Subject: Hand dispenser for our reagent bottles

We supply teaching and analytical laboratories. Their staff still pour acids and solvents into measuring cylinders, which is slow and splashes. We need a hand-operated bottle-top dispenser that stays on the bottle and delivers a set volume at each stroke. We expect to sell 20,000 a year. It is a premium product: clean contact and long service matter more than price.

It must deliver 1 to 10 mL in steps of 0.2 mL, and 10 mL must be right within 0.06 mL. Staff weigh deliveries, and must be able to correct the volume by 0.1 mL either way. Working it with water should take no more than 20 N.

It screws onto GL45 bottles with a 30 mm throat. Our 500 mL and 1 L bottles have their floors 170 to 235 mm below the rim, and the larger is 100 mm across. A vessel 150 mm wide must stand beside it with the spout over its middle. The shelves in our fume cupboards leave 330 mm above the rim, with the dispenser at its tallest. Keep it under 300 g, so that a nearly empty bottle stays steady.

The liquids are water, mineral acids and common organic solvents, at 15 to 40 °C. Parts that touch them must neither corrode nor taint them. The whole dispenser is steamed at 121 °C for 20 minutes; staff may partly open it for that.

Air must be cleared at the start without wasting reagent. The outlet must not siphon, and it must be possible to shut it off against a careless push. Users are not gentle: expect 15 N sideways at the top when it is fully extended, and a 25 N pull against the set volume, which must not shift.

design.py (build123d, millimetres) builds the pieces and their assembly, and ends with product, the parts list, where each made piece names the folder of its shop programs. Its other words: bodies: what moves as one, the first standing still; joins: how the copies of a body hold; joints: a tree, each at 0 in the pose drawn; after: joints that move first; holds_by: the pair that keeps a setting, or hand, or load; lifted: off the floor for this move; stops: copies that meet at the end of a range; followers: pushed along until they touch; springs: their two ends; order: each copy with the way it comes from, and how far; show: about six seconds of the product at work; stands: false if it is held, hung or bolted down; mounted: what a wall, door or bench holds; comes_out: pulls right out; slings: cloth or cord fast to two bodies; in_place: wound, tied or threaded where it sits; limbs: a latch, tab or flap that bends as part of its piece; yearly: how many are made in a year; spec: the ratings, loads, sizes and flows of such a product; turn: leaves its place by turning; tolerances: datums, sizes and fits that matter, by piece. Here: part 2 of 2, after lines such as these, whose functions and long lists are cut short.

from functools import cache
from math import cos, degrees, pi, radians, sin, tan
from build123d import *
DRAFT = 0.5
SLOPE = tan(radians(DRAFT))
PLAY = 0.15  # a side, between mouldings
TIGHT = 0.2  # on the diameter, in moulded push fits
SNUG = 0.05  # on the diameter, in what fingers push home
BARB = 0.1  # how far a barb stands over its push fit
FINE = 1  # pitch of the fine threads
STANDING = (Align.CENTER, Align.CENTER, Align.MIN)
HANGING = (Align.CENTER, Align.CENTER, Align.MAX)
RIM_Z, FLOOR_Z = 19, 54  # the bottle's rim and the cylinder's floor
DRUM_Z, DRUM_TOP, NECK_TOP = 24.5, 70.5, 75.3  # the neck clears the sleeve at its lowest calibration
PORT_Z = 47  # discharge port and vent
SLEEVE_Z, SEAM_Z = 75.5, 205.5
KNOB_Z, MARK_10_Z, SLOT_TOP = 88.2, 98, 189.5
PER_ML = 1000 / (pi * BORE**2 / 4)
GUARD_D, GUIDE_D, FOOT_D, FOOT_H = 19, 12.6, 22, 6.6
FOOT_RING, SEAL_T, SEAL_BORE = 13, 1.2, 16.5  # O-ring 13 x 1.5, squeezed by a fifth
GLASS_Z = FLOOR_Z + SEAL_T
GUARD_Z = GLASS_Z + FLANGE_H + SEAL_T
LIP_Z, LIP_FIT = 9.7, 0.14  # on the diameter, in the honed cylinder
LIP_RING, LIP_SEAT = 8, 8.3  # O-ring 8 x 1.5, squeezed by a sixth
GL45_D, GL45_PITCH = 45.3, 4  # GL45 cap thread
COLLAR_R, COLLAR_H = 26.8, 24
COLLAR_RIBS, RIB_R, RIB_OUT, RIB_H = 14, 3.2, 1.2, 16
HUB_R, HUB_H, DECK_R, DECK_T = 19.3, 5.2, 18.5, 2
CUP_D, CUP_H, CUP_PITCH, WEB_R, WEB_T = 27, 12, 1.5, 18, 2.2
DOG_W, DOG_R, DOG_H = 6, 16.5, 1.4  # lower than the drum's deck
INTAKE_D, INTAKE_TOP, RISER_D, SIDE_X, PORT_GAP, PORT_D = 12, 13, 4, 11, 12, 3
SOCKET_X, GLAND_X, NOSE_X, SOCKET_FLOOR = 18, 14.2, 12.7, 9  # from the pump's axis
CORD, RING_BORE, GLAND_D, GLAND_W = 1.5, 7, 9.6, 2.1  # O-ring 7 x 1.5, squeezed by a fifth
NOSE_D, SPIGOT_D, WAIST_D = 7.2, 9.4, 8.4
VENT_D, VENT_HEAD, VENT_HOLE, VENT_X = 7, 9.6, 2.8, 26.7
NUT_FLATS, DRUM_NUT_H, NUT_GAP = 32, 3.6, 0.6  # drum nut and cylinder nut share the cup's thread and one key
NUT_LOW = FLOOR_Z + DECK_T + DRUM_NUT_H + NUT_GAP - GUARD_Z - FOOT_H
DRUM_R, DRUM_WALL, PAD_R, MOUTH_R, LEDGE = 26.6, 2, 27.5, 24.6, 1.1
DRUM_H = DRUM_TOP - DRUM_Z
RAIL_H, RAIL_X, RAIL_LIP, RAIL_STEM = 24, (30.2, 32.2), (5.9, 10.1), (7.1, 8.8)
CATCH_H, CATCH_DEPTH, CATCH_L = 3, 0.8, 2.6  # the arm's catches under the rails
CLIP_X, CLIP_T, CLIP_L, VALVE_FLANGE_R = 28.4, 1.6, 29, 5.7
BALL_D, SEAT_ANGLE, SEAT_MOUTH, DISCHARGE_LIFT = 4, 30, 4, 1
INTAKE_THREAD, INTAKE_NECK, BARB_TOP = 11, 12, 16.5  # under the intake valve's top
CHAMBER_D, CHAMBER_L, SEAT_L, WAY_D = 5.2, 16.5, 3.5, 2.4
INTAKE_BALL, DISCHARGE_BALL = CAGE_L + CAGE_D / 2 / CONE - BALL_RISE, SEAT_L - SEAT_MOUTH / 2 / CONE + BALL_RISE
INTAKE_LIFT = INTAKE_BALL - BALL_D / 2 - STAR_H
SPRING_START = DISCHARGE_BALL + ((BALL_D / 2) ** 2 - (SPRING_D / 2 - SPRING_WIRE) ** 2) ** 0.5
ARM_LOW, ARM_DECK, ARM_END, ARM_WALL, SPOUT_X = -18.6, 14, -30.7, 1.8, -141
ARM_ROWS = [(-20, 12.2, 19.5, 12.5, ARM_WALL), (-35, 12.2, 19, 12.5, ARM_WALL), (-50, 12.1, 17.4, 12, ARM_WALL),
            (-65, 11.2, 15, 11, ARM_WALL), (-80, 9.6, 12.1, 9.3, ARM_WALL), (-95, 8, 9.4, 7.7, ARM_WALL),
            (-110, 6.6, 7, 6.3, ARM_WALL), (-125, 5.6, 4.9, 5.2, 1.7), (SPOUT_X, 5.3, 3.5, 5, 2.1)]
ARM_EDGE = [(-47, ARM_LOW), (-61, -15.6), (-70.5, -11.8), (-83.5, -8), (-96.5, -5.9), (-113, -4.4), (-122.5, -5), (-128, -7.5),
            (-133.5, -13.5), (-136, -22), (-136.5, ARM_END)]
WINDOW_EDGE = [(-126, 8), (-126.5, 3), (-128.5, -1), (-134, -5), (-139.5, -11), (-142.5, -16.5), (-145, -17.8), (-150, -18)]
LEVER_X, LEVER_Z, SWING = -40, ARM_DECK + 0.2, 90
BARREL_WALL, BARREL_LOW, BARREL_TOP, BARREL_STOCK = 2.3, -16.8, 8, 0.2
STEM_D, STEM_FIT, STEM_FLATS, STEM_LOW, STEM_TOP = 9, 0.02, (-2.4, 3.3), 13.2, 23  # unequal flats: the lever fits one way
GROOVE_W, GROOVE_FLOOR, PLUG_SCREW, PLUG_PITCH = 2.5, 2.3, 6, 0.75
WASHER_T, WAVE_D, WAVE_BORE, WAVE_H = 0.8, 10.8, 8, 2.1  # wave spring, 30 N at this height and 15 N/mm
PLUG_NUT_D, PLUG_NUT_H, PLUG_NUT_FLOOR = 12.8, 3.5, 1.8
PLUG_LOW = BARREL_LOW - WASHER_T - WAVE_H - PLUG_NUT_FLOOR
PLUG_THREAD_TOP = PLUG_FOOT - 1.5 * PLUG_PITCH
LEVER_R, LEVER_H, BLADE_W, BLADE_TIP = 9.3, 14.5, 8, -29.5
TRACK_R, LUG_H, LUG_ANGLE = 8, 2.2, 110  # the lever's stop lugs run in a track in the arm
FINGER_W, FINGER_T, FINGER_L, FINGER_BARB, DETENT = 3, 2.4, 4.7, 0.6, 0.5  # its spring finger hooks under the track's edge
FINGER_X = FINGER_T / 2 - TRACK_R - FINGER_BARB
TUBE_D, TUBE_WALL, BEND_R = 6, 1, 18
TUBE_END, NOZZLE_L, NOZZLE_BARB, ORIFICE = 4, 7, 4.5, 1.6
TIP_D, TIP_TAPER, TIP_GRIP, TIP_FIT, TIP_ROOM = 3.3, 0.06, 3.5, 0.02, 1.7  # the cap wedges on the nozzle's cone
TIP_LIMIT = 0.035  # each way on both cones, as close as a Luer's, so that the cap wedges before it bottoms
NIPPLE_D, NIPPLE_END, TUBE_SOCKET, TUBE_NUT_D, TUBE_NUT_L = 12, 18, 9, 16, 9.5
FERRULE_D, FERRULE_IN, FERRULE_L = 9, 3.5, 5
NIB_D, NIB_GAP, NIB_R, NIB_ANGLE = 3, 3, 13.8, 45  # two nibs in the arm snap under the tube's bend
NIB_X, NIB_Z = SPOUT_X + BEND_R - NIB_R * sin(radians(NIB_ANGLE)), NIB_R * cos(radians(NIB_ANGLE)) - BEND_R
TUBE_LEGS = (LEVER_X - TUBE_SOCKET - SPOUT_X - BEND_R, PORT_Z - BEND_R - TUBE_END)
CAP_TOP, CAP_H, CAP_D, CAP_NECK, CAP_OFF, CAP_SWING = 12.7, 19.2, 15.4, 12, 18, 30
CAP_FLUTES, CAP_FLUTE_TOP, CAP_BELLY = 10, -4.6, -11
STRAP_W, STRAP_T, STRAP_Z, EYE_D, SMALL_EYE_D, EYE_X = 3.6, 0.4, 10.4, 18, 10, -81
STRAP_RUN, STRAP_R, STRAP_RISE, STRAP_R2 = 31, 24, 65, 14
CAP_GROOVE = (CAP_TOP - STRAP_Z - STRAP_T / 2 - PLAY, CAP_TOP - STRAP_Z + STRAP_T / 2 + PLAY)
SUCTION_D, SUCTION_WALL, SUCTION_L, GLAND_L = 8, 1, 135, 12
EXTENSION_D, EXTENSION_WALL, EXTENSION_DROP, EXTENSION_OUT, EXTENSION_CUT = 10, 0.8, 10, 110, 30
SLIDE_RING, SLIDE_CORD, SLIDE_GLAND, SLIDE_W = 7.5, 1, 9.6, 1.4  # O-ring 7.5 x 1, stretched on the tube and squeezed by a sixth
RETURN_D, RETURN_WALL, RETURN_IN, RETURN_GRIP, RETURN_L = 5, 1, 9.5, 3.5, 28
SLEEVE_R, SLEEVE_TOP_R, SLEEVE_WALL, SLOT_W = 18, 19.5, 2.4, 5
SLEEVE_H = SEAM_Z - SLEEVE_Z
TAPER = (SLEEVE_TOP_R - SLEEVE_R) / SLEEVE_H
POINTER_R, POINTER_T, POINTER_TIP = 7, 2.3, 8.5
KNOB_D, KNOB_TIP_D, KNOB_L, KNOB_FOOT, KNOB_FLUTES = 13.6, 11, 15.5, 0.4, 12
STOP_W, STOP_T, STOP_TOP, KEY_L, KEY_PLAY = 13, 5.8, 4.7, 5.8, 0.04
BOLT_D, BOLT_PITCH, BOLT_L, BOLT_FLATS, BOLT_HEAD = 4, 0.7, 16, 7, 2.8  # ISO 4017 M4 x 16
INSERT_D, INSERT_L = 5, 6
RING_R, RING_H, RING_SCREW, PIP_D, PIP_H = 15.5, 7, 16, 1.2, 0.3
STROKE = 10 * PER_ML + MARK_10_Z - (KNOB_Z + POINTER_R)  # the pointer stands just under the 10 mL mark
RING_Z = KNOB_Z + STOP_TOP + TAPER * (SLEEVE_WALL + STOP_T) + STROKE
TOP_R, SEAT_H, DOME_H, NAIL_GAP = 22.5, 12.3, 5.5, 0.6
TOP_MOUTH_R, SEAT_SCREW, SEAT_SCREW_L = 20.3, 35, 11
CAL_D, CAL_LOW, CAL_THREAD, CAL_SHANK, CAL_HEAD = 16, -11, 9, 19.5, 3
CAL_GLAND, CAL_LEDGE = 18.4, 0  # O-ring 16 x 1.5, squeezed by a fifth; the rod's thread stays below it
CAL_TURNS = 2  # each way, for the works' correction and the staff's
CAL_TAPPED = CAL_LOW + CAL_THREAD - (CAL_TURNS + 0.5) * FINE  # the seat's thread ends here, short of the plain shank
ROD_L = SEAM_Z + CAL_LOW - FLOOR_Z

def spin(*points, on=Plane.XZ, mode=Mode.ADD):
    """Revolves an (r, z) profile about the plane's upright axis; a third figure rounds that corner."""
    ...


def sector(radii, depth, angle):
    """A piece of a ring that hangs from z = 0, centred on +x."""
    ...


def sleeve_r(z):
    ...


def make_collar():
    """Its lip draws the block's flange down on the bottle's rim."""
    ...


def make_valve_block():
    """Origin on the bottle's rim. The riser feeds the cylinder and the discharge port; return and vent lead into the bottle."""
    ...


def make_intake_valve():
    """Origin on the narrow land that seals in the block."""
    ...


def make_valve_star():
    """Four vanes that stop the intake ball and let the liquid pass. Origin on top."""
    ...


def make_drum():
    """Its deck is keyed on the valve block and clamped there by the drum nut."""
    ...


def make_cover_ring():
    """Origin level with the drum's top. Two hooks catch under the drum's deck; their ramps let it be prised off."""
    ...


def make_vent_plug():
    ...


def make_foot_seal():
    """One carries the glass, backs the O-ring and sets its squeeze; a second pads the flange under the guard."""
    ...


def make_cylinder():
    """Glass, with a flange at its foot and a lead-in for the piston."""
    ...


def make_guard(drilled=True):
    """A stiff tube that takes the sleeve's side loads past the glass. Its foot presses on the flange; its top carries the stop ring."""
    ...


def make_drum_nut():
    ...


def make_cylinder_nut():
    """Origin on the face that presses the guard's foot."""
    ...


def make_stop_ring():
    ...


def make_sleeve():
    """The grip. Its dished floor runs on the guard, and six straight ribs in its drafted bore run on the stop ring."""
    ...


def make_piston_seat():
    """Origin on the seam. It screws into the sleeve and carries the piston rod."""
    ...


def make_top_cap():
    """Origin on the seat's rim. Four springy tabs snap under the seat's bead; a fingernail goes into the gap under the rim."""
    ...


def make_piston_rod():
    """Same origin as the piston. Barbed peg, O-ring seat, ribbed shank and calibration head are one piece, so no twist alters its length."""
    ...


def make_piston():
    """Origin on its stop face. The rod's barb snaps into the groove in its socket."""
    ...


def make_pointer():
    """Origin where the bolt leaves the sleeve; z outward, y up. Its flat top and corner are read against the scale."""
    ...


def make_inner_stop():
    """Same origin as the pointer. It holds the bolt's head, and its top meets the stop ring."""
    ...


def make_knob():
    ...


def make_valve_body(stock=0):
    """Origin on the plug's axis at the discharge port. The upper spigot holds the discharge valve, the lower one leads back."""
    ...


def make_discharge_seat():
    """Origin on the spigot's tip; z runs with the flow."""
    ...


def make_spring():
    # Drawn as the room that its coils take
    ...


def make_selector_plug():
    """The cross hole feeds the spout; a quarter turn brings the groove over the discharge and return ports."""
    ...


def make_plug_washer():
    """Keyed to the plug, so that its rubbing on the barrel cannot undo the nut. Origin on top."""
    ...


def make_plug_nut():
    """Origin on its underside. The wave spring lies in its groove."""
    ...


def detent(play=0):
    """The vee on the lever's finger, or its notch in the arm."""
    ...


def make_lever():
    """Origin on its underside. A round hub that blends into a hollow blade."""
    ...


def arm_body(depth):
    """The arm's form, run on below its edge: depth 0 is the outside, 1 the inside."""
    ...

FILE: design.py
def arm_trim(shift=0):
    """What is cut from the arm's form: the underside (raised by shift for the mould's parting) with the drum's place, and the window."""
    with BuildPart() as under:
        with BuildSketch(Plane.XZ.shift_origin((-shift, 0, shift))):
            with BuildLine():
                Spline(*ARM_EDGE, tangents=((-1, 0), (-0.03, -1)))
                Polyline(ARM_EDGE[-1], (-200, ARM_END), (-200, -80), (40, -80), (40, ARM_LOW), ARM_EDGE[0])
            make_face()
        extrude(amount=60, both=True)
        r = PAD_R + 0.05
        with Locations((0, 0, DRUM_Z - PORT_Z)):
            Cone(r, r - SLOPE * DRUM_H, DRUM_H, align=STANDING)
    with BuildPart() as window:
        with BuildSketch(Plane.XZ):
            with BuildLine():
                Spline(*WINDOW_EDGE)
                Polyline(WINDOW_EDGE[-1], (WINDOW_EDGE[-1][0], WINDOW_EDGE[0][1]), WINDOW_EDGE[0])
            make_face()
        extrude(amount=20, both=True)
    return under.part, window.part


def make_arm():
    """Origin on the pump's axis at the discharge port. A shell, open below."""
    with BuildPart() as room:
        add(arm_body(1))
        with BuildSketch(Plane.XY.offset(ARM_LOW - 1)):  # ribs that hook behind the drum's rails
            with Locations((PLAY - RAIL_X[0], RAIL_STEM[1] + PLAY)):
                Rectangle(1.3, 4, align=Align.MIN)
            mirror(about=Plane.XZ)
        extrude(amount=ARM_DECK - ARM_LOW + 1, taper=-DRAFT, mode=Mode.SUBTRACT)
    with BuildPart() as arm:
        add(arm_body(0))
        for cut in (room.part, *arm_trim()):
            add(cut, mode=Mode.SUBTRACT)
        with Locations((LEVER_X, 0, ARM_DECK)):  # hole for the plug, and the track whose ends stop the lever
            Cylinder(STEM_D / 2 + 0.4, ARM_WALL, align=HANGING, mode=Mode.SUBTRACT)
            add(sector((1, TRACK_R), ARM_WALL, 2 * SWING + LUG_ANGLE), rotation=(0, 0, 180), mode=Mode.SUBTRACT)
        with BuildSketch(Plane.XY.offset(ARM_DECK)):  # notches at return, spout and shut
            with Locations((LEVER_X, 0)), PolarLocations(0, 3, -SWING, 3 * SWING):
                add(detent(0.03))
        extrude(amount=-ARM_WALL, mode=Mode.SUBTRACT)
        with BuildSketch(Plane.YZ.offset(PLAY - RAIL_X[0])):  # catches; spreading the arm's walls frees them
            ledge, tip, wall = ARM_LOW + CATCH_H - 0.1, RAIL_STEM[1] - CATCH_DEPTH, ARM_ROWS[0][1] - 1
            Polygon((tip + 1, ARM_LOW + 0.5), (wall, ARM_LOW + 0.5), (wall, ledge), (tip, ledge), (tip, ledge - 0.6), align=None)
            mirror(about=Plane.YZ)
        extrude(amount=CATCH_L, dir=(1, 0, 0))
        with BuildSketch(Plane.XZ.offset(NIB_GAP / 2)):  # the nibs take the pull when the cap comes off
            with Locations((NIB_X, NIB_Z)):
                Circle(NIB_D / 2)
        mirror(extrude(amount=ARM_ROWS[-1][1] - 1 - NIB_GAP / 2), Plane.XZ)
    return arm.part


def make_clip():
    """Origin on the discharge port's axis; z is its thickness."""
    with BuildPart() as clip:
        with BuildSketch() as plate:
            with Locations((0, ARM_DECK - ARM_WALL - 0.2)):
                Rectangle(2 * (RAIL_STEM[0] - PLAY), CLIP_L, align=(Align.CENTER, Align.MAX))
            fillet(plate.vertices().group_by(Axis.Y)[-1], 3)
            with Locations((0, -CLIP_L / 2)):
                SlotCenterToCenter(CLIP_L, WAIST_D + 0.2, rotation=90, mode=Mode.SUBTRACT)
        extrude(amount=CLIP_T)
    return clip.part


def make_ferrule():
    """Origin on the nipple's mouth. It is pushed on the tube back first; the tube nut then wedges its cone."""
    r = (TUBE_D - SNUG) / 2
    cone = (FERRULE_D - TUBE_D - 0.8) / 2 / FERRULE_IN
    with BuildPart() as ferrule:
        spin((r, 0.5 - FERRULE_IN), (FERRULE_D / 2 - cone * (FERRULE_IN - 0.5), 0.5 - FERRULE_IN), (FERRULE_D / 2, 0),
             (FERRULE_D / 2, FERRULE_L - FERRULE_IN), (r + 0.3, FERRULE_L - FERRULE_IN), (r, FERRULE_L - FERRULE_IN - 0.8))
    return ferrule.part


def make_tube_nut():
    """Origin on the face that presses the ferrule."""
    with BuildPart() as nut:
        with BuildSketch(Plane.XY.offset(-TUBE_NUT_L)):
            Circle(TUBE_NUT_D / 2)
            with PolarLocations(TUBE_NUT_D / 2 + 0.4, 12, start_angle=15):
                Circle(1, mode=Mode.SUBTRACT)
        extrude(amount=TUBE_NUT_L + 2, taper=1)
        spin((0, -TUBE_NUT_L), (NIPPLE_D / 2, -TUBE_NUT_L), (NIPPLE_D / 2, 0), (TUBE_D / 2 + PLAY, 0), (TUBE_D / 2 + PLAY, 2),
             (0, 2), mode=Mode.SUBTRACT)
    return nut.part


def make_discharge_tube():
    """Starts at the origin along -z and bends toward +x."""
    with BuildPart() as tube:
        with BuildLine(Plane.XZ):
            first = Line((0, 0), (0, -TUBE_LEGS[0]))
            bend = JernArc(first @ 1, first % 1, BEND_R, 90)
            PolarLine(bend @ 1, TUBE_LEGS[1], 0)
        with BuildSketch():
            Circle(TUBE_D / 2)
            Circle(TUBE_D / 2 - TUBE_WALL, mode=Mode.SUBTRACT)
        sweep()
    return tube.part


def make_return_tube():
    """Straight, so that it clears the neck's bore however it is turned."""
    with BuildPart() as tube:
        Cylinder(RETURN_D / 2, RETURN_L, align=HANGING)
        Hole(RETURN_D / 2 - RETURN_WALL)
    return tube.part


def make_nozzle():
    r = (TUBE_D + TIGHT) / 2 - TUBE_WALL
    with BuildPart() as nozzle:
        spin((ORIFICE / 2, -NOZZLE_L), (TIP_D / 2, -NOZZLE_L), ((TIP_D + TIP_TAPER * (NOZZLE_L - 1.5)) / 2, -1.5), (TUBE_D / 2 - 0.1, -0.4),
             (TUBE_D / 2 - 0.1, 0), (r, 0), (r, NOZZLE_BARB), (r + 2 * BARB, NOZZLE_BARB), (r - 0.2, NOZZLE_BARB + 2), (r - 1, NOZZLE_BARB + 2))
    return nozzle.part


def make_closure_cap():
    """Origin on top. It clears the tube and seals on the nozzle's cone; the groove takes the tether's eye."""
    r, neck, free, tip = CAP_D / 2, CAP_NECK / 2, TUBE_D / 2 + 0.4, TUBE_END - NOZZLE_L - CAP_TOP
    socket = [((TIP_D - TIP_FIT + TIP_TAPER * z) / 2, tip + z) for z in (TIP_GRIP, -TIP_ROOM)]
    with BuildPart() as flute:
        with BuildSketch(Plane.XZ):
            Polygon((2.8, -CAP_H), (4.5, CAP_BELLY), (5, CAP_FLUTE_TOP), (r, CAP_FLUTE_TOP), (r, -CAP_H), align=None)
        extrude(amount=1, both=True)
        with BuildSketch(Plane.XY.offset(-CAP_H)):
            Rectangle(4 * r, 1.3)
        extrude(amount=CAP_H, taper=0.6, mode=Mode.INTERSECT)
    with BuildPart() as cap:
        spin((0, -CAP_H), (3.4, -CAP_H, 1), (5.5, CAP_BELLY, 12), (neck, CAP_FLUTE_TOP), (neck + 0.9, -4.2), (neck + 0.9, -CAP_GROOVE[1]),
             (neck, -CAP_GROOVE[1]), (neck, -CAP_GROOVE[0]), (r, -CAP_GROOVE[0]), (r, 0, 0.7), (4.6, 0), (free + 0.1, -2.6),
             (free, tip + NOZZLE_L - 1.6), *socket, (0, tip - TIP_ROOM))
        with PolarLocations(0, CAP_FLUTES):
            add(flute.part, mode=Mode.SUBTRACT)
    return cap.part


def strap_line():
    """The tether's middle line, from the cap's axis to the centre of the small eye."""
    lean = radians(STRAP_RISE)
    slant = (EYE_X - SPOUT_X - STRAP_RUN - STRAP_R * sin(lean) - STRAP_R2 * (1 - sin(lean))) / cos(lean)
    with BuildLine(Plane.XZ) as line:
        run = Line((0, 0), (STRAP_RUN, 0))
        bow = JernArc(run @ 1, run % 1, STRAP_R, STRAP_RISE)
        rise = PolarLine(bow @ 1, slant, STRAP_RISE)
        turn = JernArc(rise @ 1, rise % 1, STRAP_R2, 90 - STRAP_RISE)
        Line(turn @ 1, (EYE_X - SPOUT_X, PORT_Z - STRAP_Z))
    return line.wire()


def make_tether():
    """Origin in the eye that holds the cap."""
    small_eye = Plane.YZ.offset(EYE_X - SPOUT_X).shift_origin((EYE_X - SPOUT_X, 0, PORT_Z - STRAP_Z))
    with BuildPart() as tether:
        with BuildSketch(Plane.YZ):
            Rectangle(STRAP_W, STRAP_T)
        sweep(path=strap_line())
        for eye, outer, inner in ((Plane.XY, EYE_D, CAP_NECK + 1), (small_eye, SMALL_EYE_D, TUBE_D + 2 * PLAY)):
            with Locations(eye):
                Cylinder(outer / 2, STRAP_T)
                Cylinder(inner / 2, 2 * STRAP_T, mode=Mode.SUBTRACT)
    return tether.part


def make_intake_tube():
    with BuildPart() as tube:
        Cylinder(SUCTION_D / 2, SUCTION_L, align=HANGING)
        Hole(SUCTION_D / 2 - SUCTION_WALL)
    return tube.part


def make_intake_extension():
    """Slides on the intake tube; the slanted end cannot seal on the bottle's floor."""
    with BuildPart() as tube:
        Cylinder(EXTENSION_D / 2, SUCTION_L + EXTENSION_D, align=HANGING)
        Hole(EXTENSION_D / 2 - EXTENSION_WALL)
        split(bisect_by=Plane.XY.offset(-SUCTION_L).rotated((0, -EXTENSION_CUT, 0)))
    return tube.part


def make_tube_gland():
    """Origin on the extension's top. Its O-ring seals on the intake tube and keeps the length that is set."""
    r, hole = (EXTENSION_D - TIGHT) / 2, SUCTION_D / 2 + PLAY
    with BuildPart() as gland:
        spin((r + 0.4, -GLAND_L), (r + 1.4, -GLAND_L), (r + 1.2, SLIDE_W), (hole + 1, 3), (hole, 3), (hole, SLIDE_W), (SLIDE_GLAND / 2, SLIDE_W),
             (SLIDE_GLAND / 2, 0), (r - 0.04, 0), (r + 0.04, 3.8 - GLAND_L), (r - BARB, 3.5 - GLAND_L), (r + 0.1, 1 - GLAND_L))
    return gland.part


def make_ball():
    with BuildPart() as ball:
        Sphere(BALL_D / 2)
    return ball.part


def make_o_ring(bore, cord=CORD):
    # Drawn at its free size, neither stretched nor squeezed
    with BuildPart() as ring:
        Torus((bore + cord) / 2, cord / 2)
    return ring.part


def make_wave_spring():
    # Drawn as the room that its three waved turns take
    with BuildPart() as spring:
        Cylinder(WAVE_D / 2, WAVE_H, align=STANDING)
        Hole(WAVE_BORE / 2)
    return spring.part


def make_bolt():
    with BuildPart() as bolt:
        with BuildSketch():
            RegularPolygon(BOLT_FLATS / 2, 6, major_radius=False)
        extrude(amount=BOLT_HEAD)
        Cylinder(BOLT_D / 2, BOLT_L, align=HANGING)
    return bolt.part


def make_insert():
    with BuildPart() as insert:
        Cylinder(INSERT_D / 2, INSERT_L, align=HANGING)
        Hole(BOLT_D / 2)
    return insert.part


# z = 0 lies at the intake extension's tip
INTAKE_Z = RIM_Z + INTAKE_TOP
EXTENSION_Z = INTAKE_Z - BARB_TOP - EXTENSION_DROP
BASE = SUCTION_L + EXTENSION_D / 2 * tan(radians(EXTENSION_CUT)) - EXTENSION_Z


def at(x, y, z):
    return [x, y, BASE + z]


def place(z, x=0, turn=(0, 0, 0)):
    return Location(at(x, 0, z), turn)


TO_SPOUT, TO_VENT = (0, -90, 0), (0, 90, 0)
KNOB_AT = at(0, -sleeve_r(KNOB_Z), KNOB_Z)
SLIDER = Location(KNOB_AT, (90 + degrees(TAPER), 0, 0))
UP, DOWN, FRONT, BACK = [0, 0, 1], [0, 0, -1], [-1, 0, 0], [1, 0, 0]
UP_SLOT, OUTWARD, INWARD = [0, -TAPER, 1], [0, -1, -TAPER], [0, 1, TAPER]

if __name__ == "__main__":
    assembly = Compound(children=[
        place(RIM_Z) * make_valve_block(),  # Valve block-1
        place(0, turn=(0, 0, 4)) * make_collar(),  # Collar-1
        place(INTAKE_Z) * make_intake_valve(),  # Intake valve-1
        place(INTAKE_Z) * make_valve_star(),  # Valve star-1
        place(INTAKE_Z - INTAKE_BALL) * make_ball(),  # Valve ball-1
        place(DRUM_Z) * make_drum(),  # Drum-1
        place(DRUM_TOP) * make_cover_ring(),  # Cover ring-1
        place(PORT_Z, VENT_X, TO_VENT) * make_vent_plug(),  # Vent plug-1
        place(FLOOR_Z + DECK_T) * make_drum_nut(),  # Drum nut-1
        *[place(z) * make_foot_seal() for z in (FLOOR_Z, GUARD_Z - SEAL_T)],  # Foot seal
        place(FLOOR_Z + SEAL_T / 2) * make_o_ring(FOOT_RING),  # Foot O-ring-1
        place(GLASS_Z) * make_cylinder(),  # Cylinder-1
        place(GUARD_Z) * make_guard(),  # Guard-1
        place(GUARD_Z + FOOT_H) * make_cylinder_nut(),  # Cylinder nut-1
        place(RING_Z) * make_stop_ring(),  # Stop ring-1
        place(SLEEVE_Z) * make_sleeve(),  # Sleeve-1
        place(SEAM_Z) * make_piston_seat(),  # Piston seat-1
        place(SEAM_Z + SEAT_H) * make_top_cap(),  # Top cap-1
        place(SEAM_Z + CAL_LEDGE + CORD / 2) * make_o_ring(CAL_D),  # Friction O-ring-1
        place(FLOOR_Z) * make_piston_rod(),  # Piston rod-1
        place(FLOOR_Z + LIP_Z) * make_o_ring(LIP_RING),  # Lip O-ring-1
        place(FLOOR_Z) * make_piston(),  # Piston-1
        SLIDER * make_pointer(),  # Pointer-1
        SLIDER * make_inner_stop(),  # Inner stop-1
        SLIDER * Location((0, 0, BOLT_HEAD - SLEEVE_WALL - STOP_T), (180, 0, 0)) * make_bolt(),  # Clamp bolt-1
        SLIDER * Pos(0, 0, POINTER_T) * make_knob(),  # Volume knob-1
        SLIDER * Location((0, 0, POINTER_T), (180, 0, 0)) * make_insert(),  # Knob insert-1
        place(PORT_Z, LEVER_X) * make_valve_body(),  # Valve body-1
        *[place(z, -GLAND_X - GLAND_W / 2, TO_SPOUT) * make_o_ring(RING_BORE) for z in (PORT_Z, PORT_Z - PORT_GAP)],  # Spigot O-ring
        place(PORT_Z, -NOSE_X, TO_SPOUT) * make_discharge_seat(),  # Discharge seat-1
        place(PORT_Z, -NOSE_X - DISCHARGE_BALL) * make_ball(),  # Valve ball-2
        place(PORT_Z, -NOSE_X - SPRING_START, TO_SPOUT) * make_spring(),  # Discharge spring-1
        place(PORT_Z, -CLIP_X, (90, -90, 0)) * make_clip(),  # Clip-1
        place(PORT_Z, LEVER_X) * make_selector_plug(),  # Selector plug-1
        place(PORT_Z + BARREL_LOW, LEVER_X) * make_plug_washer(),  # Plug washer-1
        place(PORT_Z + PLUG_LOW + PLUG_NUT_FLOOR, LEVER_X) * make_wave_spring(),  # Plug spring-1
        place(PORT_Z + PLUG_LOW, LEVER_X) * make_plug_nut(),  # Plug nut-1
        place(PORT_Z + LEVER_Z, LEVER_X) * make_lever(),  # Lever-1
        place(PORT_Z) * make_arm(),  # Arm-1
        place(PORT_Z, LEVER_X - NIPPLE_END, TO_SPOUT) * make_ferrule(),  # Ferrule-1
        place(PORT_Z, LEVER_X - NIPPLE_END - FERRULE_L + FERRULE_IN, TO_SPOUT) * make_tube_nut(),  # Tube nut-1
        place(PORT_Z, LEVER_X - TUBE_SOCKET, TO_VENT) * make_discharge_tube(),  # Discharge tube-1
        place(TUBE_END, SPOUT_X) * make_nozzle(),  # Nozzle-1
        place(CAP_TOP, SPOUT_X) * make_closure_cap(),  # Closure cap-1
        place(STRAP_Z, SPOUT_X) * make_tether(),  # Tether-1
        place(INTAKE_Z - BARB_TOP) * make_intake_tube(),  # Intake tube-1
        place(EXTENSION_Z) * make_intake_extension(),  # Intake extension-1
        place(EXTENSION_Z) * make_tube_gland(),  # Tube gland-1
        place(EXTENSION_Z + SLIDE_W / 2) * make_o_ring(SLIDE_RING, SLIDE_CORD),  # Gland O-ring-1
        place(RIM_Z + RETURN_IN, -SIDE_X) * make_return_tube(),  # Return tube-1
    ])


def thread(male, d, pitch, start, end, axis=(0, 0, 1)):
    return {"male": male, "d": d, "pitch": pitch, "from": [start * k for k in axis], "to": [end * k for k in axis]}


def made(name, material, finish, *threads, **words):
    return name, {"folder": name.lower().replace(" ", "_"), "material": material, "finish": finish,
                  **({"threads": list(threads)} if threads else {}), **words}


def put(copy, way, travel):
    return {"put": [copy], "from": way, "travel": travel}


def act(name, joint, grip, where, by, curve, hold="Drum-1"):
    return {"act": name, "joint": joint, "from": curve[0][0], "to": curve[-1][0], "grip": grip, "at": where, "hold": hold, "by": by,
            "curve": curve, "source": "worked"}


INLET, RISER, SPOUT = at(0, 0, EXTENSION_Z - SUCTION_L + 5), at(0, 0, PORT_Z - 3), at(SPOUT_X, 0, TUBE_END - NOZZLE_L + 1)
GRIP_AT, LEVER_AT = at(0, 0, SLEEVE_Z + 45), at(LEVER_X + BLADE_TIP + 5, 0, PORT_Z + LEVER_Z + LEVER_H - 3)
TURNING = [["Selector plug-1", "Valve body-1"], "Plug spring-1", ["Lever-1", "Arm-1"]]
KNOB_GRIP = list((SLIDER * Pos(0, 0, POINTER_T + KNOB_L / 2)).position)
PP, FILLED = "PP medical", "PP-GF30"  # autoclavable labware grades
WHITE, GREY, BLUE, DARK, NATURAL = "#ecece7 plastic", "#949ca6 plastic", "#7dbcee plastic", "#2b2417 plastic", "#e4e2d8 plastic"
CUP_TOP = FLOOR_Z - RIM_Z + CUP_H

product = {
    "name": "Bottle-top dispenser, 1 to 10 mL",
    "yearly": 20000,
    "pieces": dict([
        made("Valve block", "PFA", NATURAL, thread(True, CUP_D, CUP_PITCH, CUP_TOP - CUP_H + DOG_H, CUP_TOP),
             thread(False, INTAKE_D, FINE, HUB_H - DECK_T, INTAKE_TOP)),
        made("Collar", PP, WHITE, thread(False, GL45_D, GL45_PITCH, 0.8, RIM_Z + 1)),
        made("Intake valve", "PFA", NATURAL, thread(True, INTAKE_D, FINE, -INTAKE_THREAD, -0.6)),
        made("Valve star", "PFA", NATURAL),
        made("Drum", PP, WHITE),
        made("Drum nut", PP, WHITE, thread(False, CUP_D, CUP_PITCH, 0, DRUM_NUT_H)),
        made("Cover ring", PP, "#b4b9bf plastic"),
        made("Vent plug", PP, WHITE),
        made("Foot seal", "PTFE", WHITE),
        made("Cylinder", "borosilicate glass 3.3", "clear"),
        made("Guard", "PPS-GF40", DARK, thread(True, RING_SCREW, FINE, RING_Z - GUARD_Z, RING_Z - GUARD_Z + RING_H)),
        made("Cylinder nut", PP, WHITE, thread(False, CUP_D, CUP_PITCH, NUT_LOW, 0)),
        made("Stop ring", PP, WHITE, thread(False, RING_SCREW, FINE, 0, RING_H)),
        made("Sleeve", PP, WHITE, thread(False, SEAT_SCREW, FINE, SLEEVE_H - SEAT_SCREW_L - 0.5, SLEEVE_H)),
        made("Piston seat", PP, WHITE, thread(True, SEAT_SCREW, FINE, -SEAT_SCREW_L, 0), thread(False, CAL_D, FINE, -SEAT_SCREW_L, CAL_TAPPED)),
        made("Top cap", PP, GREY),
        made("Piston rod", FILLED, NATURAL, thread(True, CAL_D, FINE, ROD_L, ROD_L + CAL_THREAD)),
        made("Piston", "PTFE", WHITE),
        made("Pointer", PP, BLUE),
        made("Inner stop", FILLED, NATURAL),
        made("Volume knob", PP, BLUE),
        made("Valve body", "PFA", NATURAL, thread(True, NIPPLE_D, FINE, TUBE_SOCKET + 0.5, NIPPLE_END, (-1, 0, 0))),
        made("Discharge seat", "PFA", NATURAL),
        made("Discharge spring", "tantalum", "steel"),
        made("Clip", PP, WHITE),
        made("Selector plug", "PTFE", WHITE, thread(True, PLUG_SCREW, PLUG_PITCH, PLUG_LOW, PLUG_THREAD_TOP)),
        made("Plug washer", "PVDF", "#45484c plastic"),
        made("Plug nut", "PVDF", "#45484c plastic", thread(False, PLUG_SCREW, PLUG_PITCH, 0, PLUG_NUT_H)),
        made("Lever", PP, BLUE),
        made("Arm", PP, WHITE),
        made("Ferrule", "ETFE", NATURAL),
        made("Tube nut", PP, WHITE, thread(False, NIPPLE_D, FINE, -TUBE_NUT_L, 0)),
        made("Discharge tube", "FEP", "clear", flexible=True),
        made("Nozzle", "PFA", NATURAL),
        made("Closure cap", "ETFE", "#747c84 plastic"),
        made("Tether", PP, "#dcdde2 plastic", flexible=True),
        made("Intake tube", "FEP", "clear", flexible=True),
        made("Intake extension", "FEP", "clear", flexible=True),
        made("Tube gland", "PFA", NATURAL),
        made("Return tube", "FEP", "clear", flexible=True),
        ("Valve ball", {"bought": "alumina valve ball 4 mm", "material": "ceramic Al2O3", "finish": "white ceramic", "grams": 0.13}),
        ("Spigot O-ring", {"bought": "ORING 7x1.5", "material": "rubber FFKM"}),
        ("Foot O-ring", {"bought": "ORING 13x1.5", "material": "rubber FFKM"}),
        ("Gland O-ring", {"bought": "ORING 7.5x1", "material": "rubber FFKM"}),
        ("Friction O-ring", {"bought": "ORING 16x1.5", "material": "rubber FKM"}),
        ("Lip O-ring", {"bought": "ORING 8x1.5", "material": "rubber FKM"}),
        ("Plug spring", {"bought": "wave spring washer 8 x 10.8, three turns, free 4.1, 30 N at 2.1", "material": "stainless steel 316",
                         "finish": "bright steel", "grams": 0.2}),
        ("Clamp bolt", {"bought": "ISO4017 M4x16", "material": "stainless steel 316"}),
        ("Knob insert", {"bought": "INSERT M4x6"}),
    ]),
    "bodies": {
        "frame": ["Valve block-1"],
        "collar": ["Collar-1"],
        "sleeve": ["Sleeve-1", "Piston seat-1", "Top cap-1", "Friction O-ring-1"],
        "piston": ["Piston rod-1", "Lip O-ring-1", "Piston-1"],
        "slider": ["Pointer-1", "Inner stop-1", "Clamp bolt-1"],
        "knob": ["Volume knob-1", "Knob insert-1"],
        "selector": ["Selector plug-1", "Plug washer-1", "Plug spring-1", "Plug nut-1", "Lever-1"],
        "intake ball": ["Valve ball-1"],
        "discharge ball": ["Valve ball-2"],
        "cap": ["Closure cap-1"],
        "extension": ["Intake extension-1", "Tube gland-1", "Gland O-ring-1"],
    },
    "joins": [
        ["Valve star-1", "Intake valve-1", "press"], ["Cover ring-1", "Drum-1", "snap"], ["Vent plug-1", "Valve block-1", "press"],
        ["Top cap-1", "Piston seat-1", "snap"], ["Clamp bolt-1", "Inner stop-1", "press"], ["Discharge seat-1", "Valve body-1", "press"],
        ["Arm-1", "Drum-1", "snap"], ["Discharge tube-1", "Valve body-1", "press"], ["Discharge tube-1", "Arm-1", "snap"],
        ["Nozzle-1", "Discharge tube-1", "press"], ["Intake tube-1", "Intake valve-1", "press"], ["Return tube-1", "Valve block-1", "press"],
        ["Tube gland-1", "Intake extension-1", "press"], ["Ferrule-1", "Discharge tube-1", "press"], ["Piston-1", "Piston rod-1", "snap"],
        ["Lever-1", "Selector plug-1", "press"],
        ["Knob insert-1", "Volume knob-1", "press"],  # set in hot, so that the PP flows into its knurl
    ],
    "joints": [
        {"name": "lift", "type": "turn-slide", "on": "frame", "moves": "sleeve", "at": at(0, 0, SLEEVE_Z), "axis": UP, "range": [0, STROKE],
         "holds_by": ["Piston-1", "Cylinder-1"]},
        # Two turns each way calibrate; with the top cap off, the rod also screws right out
        {"name": "calibrate", "type": "screw", "on": "sleeve", "moves": "piston", "at": at(0, 0, SEAM_Z), "axis": UP,
         "pitch": FINE, "range": [-360 * CAL_TURNS, 360 * CAL_TURNS], "after": {"lift.slide": 10}, "holds_by": ["Friction O-ring-1", "Piston rod-1"]},
        {"name": "volume", "type": "slide", "on": "sleeve", "moves": "slider", "at": KNOB_AT, "axis": UP_SLOT,
         "range": [0, STROKE], "after": {"lock": 180}, "holds_by": ["Pointer-1", "Sleeve-1"]},
        {"name": "lock", "type": "screw", "on": "slider", "moves": "knob", "at": KNOB_AT, "axis": OUTWARD, "pitch": BOLT_PITCH,
         "range": [0, 12 * 360], "comes_out": True},
        {"name": "select", "type": "hinge", "on": "frame", "moves": "selector", "at": at(LEVER_X, 0, PORT_Z), "axis": UP, "range": [-SWING, SWING],
         "holds_by": ["Selector plug-1", "Valve body-1"]},
        # The collar turns on the block; its two turns of thread run on the bottle, which is not drawn
        {"name": "mount", "type": "hinge", "on": "frame", "moves": "collar", "at": at(0, 0, RIM_Z), "axis": UP},
        {"name": "intake", "type": "slide", "on": "frame", "moves": "intake ball", "at": at(0, 0, INTAKE_Z - INTAKE_BALL), "axis": UP,
         "range": [0, INTAKE_LIFT], "holds_by": "load"},
        {"name": "discharge", "type": "slide", "on": "frame", "moves": "discharge ball", "at": at(-NOSE_X - DISCHARGE_BALL, 0, PORT_Z), "axis": FRONT,
         "range": [0, DISCHARGE_LIFT], "holds_by": "load"},
        # Once off the nozzle, the cap's weight swings it out of the jet about the tether's upper eye
        {"name": "uncap", "type": "turn-slide", "on": "frame", "moves": "cap", "at": at(EYE_X, 0, PORT_Z), "axis": DOWN, "about": [0, -1, 0],
         "range": {"slide": [0, CAP_OFF], "turn": [0, CAP_SWING]}, "after": {"uncap.slide": CAP_OFF}, "comes_out": True,
         "holds_by": ["Closure cap-1", "Nozzle-1"]},
        {"name": "telescope", "type": "slide", "on": "frame", "moves": "extension", "at": at(0, 0, EXTENSION_Z), "axis": DOWN,
         "range": [0, SUCTION_L - EXTENSION_DROP + 3], "comes_out": True, "lifted": True, "holds_by": ["Gland O-ring-1", "Intake tube-1"]},
    ],
    "stops": [
        {"joint": "lift.slide", "at": 0, "between": ["Piston-1", "Valve block-1"]},
        {"joint": "lift.slide", "at": STROKE, "between": ["Inner stop-1", "Stop ring-1"]},
        {"joint": "volume", "at": 0, "between": ["Inner stop-1", "Sleeve-1"]},
        {"joint": "volume", "at": STROKE, "between": ["Inner stop-1", "Stop ring-1"]},
        {"joint": "calibrate", "at": -360 * CAL_TURNS, "between": ["Piston rod-1", "Piston seat-1"]},
        {"joint": "calibrate", "at": 360 * CAL_TURNS, "between": ["Piston rod-1", "Top cap-1"]},
        {"joint": "lock", "at": 0, "between": ["Volume knob-1", "Pointer-1"]},
        {"joint": "select", "at": -SWING, "between": ["Lever-1", "Arm-1"]},
        {"joint": "select", "at": SWING, "between": ["Lever-1", "Arm-1"]},
        {"joint": "intake", "at": 0, "between": ["Valve ball-1", "Intake valve-1"]},
        {"joint": "intake", "at": INTAKE_LIFT, "between": ["Valve ball-1", "Valve star-1"]},
        {"joint": "uncap.slide", "at": 0, "between": ["Closure cap-1", "Nozzle-1"]},
        {"joint": "discharge", "at": 0, "between": ["Valve ball-2", "Discharge seat-1"]},
        {"joint": "discharge", "at": DISCHARGE_LIFT, "between": ["Valve ball-2", "Valve body-1"]},
    ],
    "springs": [{"copy": "Discharge spring-1", "from": ["discharge ball", at(-NOSE_X - SPRING_START, 0, PORT_Z)],
                 "to": ["frame", at(-NOSE_X - CHAMBER_L, 0, PORT_Z)]}],
    "limbs": [{"name": "click", "of": "Lever-1", "at": at(LEVER_X + FINGER_X, 0, PORT_Z + LEVER_Z + LEVER_H - 2), "axis": [0, -1, 0],
               "range": [0, 2.4], "box": [[FINGER_X - 1.7, -2, -FINGER_L - 1], [FINGER_X + 1.7, 2, LEVER_H - 2.1]]}],
    "followers": [{"joint": "click", "between": ["click", "Arm-1"], "toward": -1}],
    "slings": [["Tether-1", "frame", "cap"]],

    "order": [
        {"put": ["Valve block-1"]},
        {"group": "intake", "steps": [{"put": ["Intake valve-1"]}, put("Valve ball-1", UP, 15), put("Valve star-1", UP, 10)]},
        put("@intake", DOWN, 25),
        put("Collar-1", UP, 75), put("Drum-1", UP, 50), put("Drum nut-1", UP, 20), put("Foot seal-1", UP, 20), put("Foot O-ring-1", UP, 20),
        put("Cylinder-1", UP, 20), put("Foot seal-2", UP, 110), put("Guard-1", UP, 110), put("Cylinder nut-1", UP, 140),
        put("Cover ring-1", UP, 145), put("Vent plug-1", BACK, 20),
        {"group": "valve", "steps": [
            {"put": ["Valve body-1"]}, put("Discharge spring-1", BACK, 25), put("Valve ball-2", BACK, 15), put("Discharge seat-1", BACK, 10),
            {"put": ["Spigot O-ring-1", "Spigot O-ring-2"], "from": BACK, "travel": 10}, put("Selector plug-1", UP, 40),
            put("Plug washer-1", DOWN, 10), put("Plug spring-1", DOWN, 10), put("Plug nut-1", DOWN, 10)]},
        put("@valve", FRONT, 25), put("Clip-1", UP, 35),
        {"group": "spout", "steps": [
            {"put": ["Discharge tube-1"]}, put("Nozzle-1", DOWN, 10), put("Closure cap-1", DOWN, 25), {"put": ["Tether-1"], "in_place": "threaded"},
            put("Tube nut-1", BACK, 20), put("Ferrule-1", BACK, 20)]},
        put("@spout", FRONT, 20), put("Arm-1", UP, 45), put("Lever-1", UP, 15),
        {"group": "sleeve", "steps": [
            {"put": ["Sleeve-1"]},
            {"group": "stop", "steps": [{"put": ["Inner stop-1"]}, put("Clamp bolt-1", INWARD, 20)]},
            {"put": ["@stop"], "path": [[15 * k for k in INWARD], [0, 0, SLEEVE_H]]}, put("Pointer-1", OUTWARD, 15),
            {"group": "knob", "steps": [{"put": ["Volume knob-1"]}, put("Knob insert-1", INWARD, 10)]}, put("@knob", OUTWARD, 15)]},
        put("@sleeve", UP, 125), put("Stop ring-1", UP, 30),
        {"group": "plunger", "steps": [
            {"put": ["Piston seat-1"]}, put("Friction O-ring-1", UP, 20), put("Piston rod-1", UP, 170), put("Lip O-ring-1", DOWN, 15),
            put("Piston-1", DOWN, 15)]},
        put("@plunger", UP, 165), put("Top cap-1", UP, 20),
        put("Return tube-1", DOWN, 30), put("Intake tube-1", DOWN, 20),
        {"group": "extension", "steps": [{"put": ["Tube gland-1"]}, put("Gland O-ring-1", DOWN, 20), put("Intake extension-1", DOWN, 20)]},
        put("@extension", DOWN, SUCTION_L),
    ],
    "show": [
        {"move": {"uncap.slide": CAP_OFF}, "seconds": 0.3},
        {"move": {"uncap.turn": CAP_SWING, "select": -SWING}, "seconds": 0.5},
        {"move": {"lift.slide": 20, "intake": INTAKE_LIFT}, "seconds": 0.4},
        {"move": {"lift.slide": 0, "intake": 0, "discharge": DISCHARGE_LIFT}, "seconds": 0.4},
        {"move": {"select": 0, "lock": 180, "discharge": 0}, "seconds": 0.6},
        {"move": {"volume": STROKE - 8 * PER_ML}, "seconds": 0.6},
        {"move": {"lock": 0}, "seconds": 0.4},
        {"move": {"lift.slide": 8 * PER_ML, "intake": INTAKE_LIFT}, "seconds": 1.4},
        {"move": {"intake": 0, "discharge": DISCHARGE_LIFT}, "seconds": 0.2},
        {"move": {"lift.slide": 0}, "seconds": 1.4},
    ],
    "tolerances": {
        "Nozzle": {"features": [{"at": [(TIP_D + TIP_TAPER) / 2, 0, 1 - NOZZLE_L], "size": [-TIP_LIMIT, TIP_LIMIT]}]},
        "Closure cap": {"features": [{"at": [(TIP_D - TIP_FIT) / 2, 0, TUBE_END - NOZZLE_L - CAP_TOP], "size": [-TIP_LIMIT, TIP_LIMIT]}]},
    },
    "stands": False,
    "mounted": ["Valve block-1"],
    "spec": {
        "size": [178, 64, None],
        "grams": 235,
        "mates": [["Collar-1", "GL45 cap"]],
        "wetted": ["Intake extension-1", "Tube gland-1", "Intake tube-1", "Intake valve-1", "Valve ball-1", "Valve ball-2", "Valve star-1",
                   "Valve block-1", "Foot seal-1", "Cylinder-1", "Piston-1", "Discharge seat-1", "Discharge spring-1", "Spigot O-ring-1",
                   "Spigot O-ring-2", "Valve body-1", "Selector plug-1", "Ferrule-1", "Discharge tube-1", "Nozzle-1",
                   "Closure cap-1", "Return tube-1", "Foot O-ring-1", "Gland O-ring-1"],
        "meets": ["water", "ethanol", "solvents", "acids", "autoclave"],
        "range_c": [15, 121],  # used at 15 to 40 C; steamed at 121 C with the piston drawn out
        "bar": 2,
        "loads": [{"joint": "lift.slide", "newtons": 30}, {"joint": "select", "newton_metres": 0.3}, {"in": "Cylinder-1", "bar": 2},
                  {"on": "Sleeve-1", "newtons": 20, "way": [0, 1, 0], "at": at(0, 0, SEAM_Z)}],
        "flows": [
            {"of": "water", "bar": 2, "in": INLET, "out": at(0, 0, FLOOR_Z + 5), "open": {"lift.slide": 20, "intake": INTAKE_LIFT},
             "shut": {"lift.slide": 20, "intake": 0}, "bore": 1.5},
            {"of": "water", "bar": 2, "in": RISER, "out": SPOUT, "open": {"uncap.slide": CAP_OFF, "discharge": DISCHARGE_LIFT},
             "shut": {"uncap.slide": CAP_OFF, "discharge": DISCHARGE_LIFT, "select": SWING}, "bore": 1.5},
            {"of": "water", "bar": 2, "in": RISER, "out": at(-SIDE_X, 0, RIM_Z - 10), "open": {"discharge": DISCHARGE_LIFT, "select": -SWING},
             "shut": {"discharge": DISCHARGE_LIFT, "select": 0}, "bore": 1.5},
        ],
        "acts": [
            act("pull out the intake tube", "telescope", "Intake extension-1", at(0, -EXTENSION_D / 2, EXTENSION_Z - 40),
                [["Gland O-ring-1", "Intake tube-1"]], [[0, 0], [1, 9], [5, 7], [EXTENSION_OUT, 7]]),
            act("screw cap", "mount", "Collar-1", at(0, -COLLAR_R, RIB_H / 2),
                [["Collar-1", "Valve block-1"], "the flange seating on the bottle's rim"], [[0, 20], [-630, 40], [-690, 500], [-720, 1500]],
                hold="Valve block-1"),
            act("push cap off", "uncap.slide", "Closure cap-1", at(SPOUT_X, 0, CAP_TOP - 8), [["Closure cap-1", "Nozzle-1"]],
                [[0, 12], [0.4, 0.2], [CAP_OFF, 0.2]], hold="Arm-1"),
            act("turn the lever to return", "select", "Lever-1", LEVER_AT, TURNING,
                [[0, 0], [-3, 11], [-6, 8], [6 - SWING, 8], [2 - SWING, 6], [-SWING, 8]]),
            act("prime", "lift.slide", "Sleeve-1", GRIP_AT, [["Piston-1", "Cylinder-1"], "back pressure"], [[20, 0], [19, 8], [0, 8]]),
            act("turn the lever to the spout", "select", "Lever-1", LEVER_AT, TURNING,
                [[-SWING, 0], [3 - SWING, 11], [6 - SWING, 8], [-6, 8], [-2, 6], [0, 8]]),
            act("loosen the volume knob", "lock", "Volume knob-1", KNOB_GRIP, [["Volume knob-1", "Pointer-1"]],
                [[0, 200], [30, 10], [180, 5]], hold="Sleeve-1"),
            act("slide the pointer", "volume", "Volume knob-1", KNOB_GRIP, [["Pointer-1", "Sleeve-1"]],
                [[0, 0.3], [STROKE - PER_ML, 0.3]], hold="Sleeve-1"),
            act("tighten the volume knob", "lock", "Volume knob-1", KNOB_GRIP, [["Volume knob-1", "Pointer-1"]],
                [[180, 5], [30, 10], [0, 300]], hold="Sleeve-1"),
            act("fill", "lift.slide", "Sleeve-1", GRIP_AT, [["Piston-1", "Cylinder-1"], "suction"],
                [[0, 0], [1, 9], [5, 8], [STROKE - 0.5, 8], [STROKE, 15]]),
            act("dispense", "lift.slide", "Sleeve-1", GRIP_AT, [["Piston-1", "Cylinder-1"], "back pressure"],
                [[STROKE, 0], [STROKE - 1, 11], [STROKE - 5, 10], [0.5, 10], [0, 15]]),
            act("push cap on", "uncap.slide", "Closure cap-1", at(SPOUT_X, 0, CAP_TOP - 8), [["Closure cap-1", "Nozzle-1"]],
                [[CAP_OFF, 0.2], [0.4, 0.2], [0, 16]], hold="Arm-1"),
        ],
    },
}
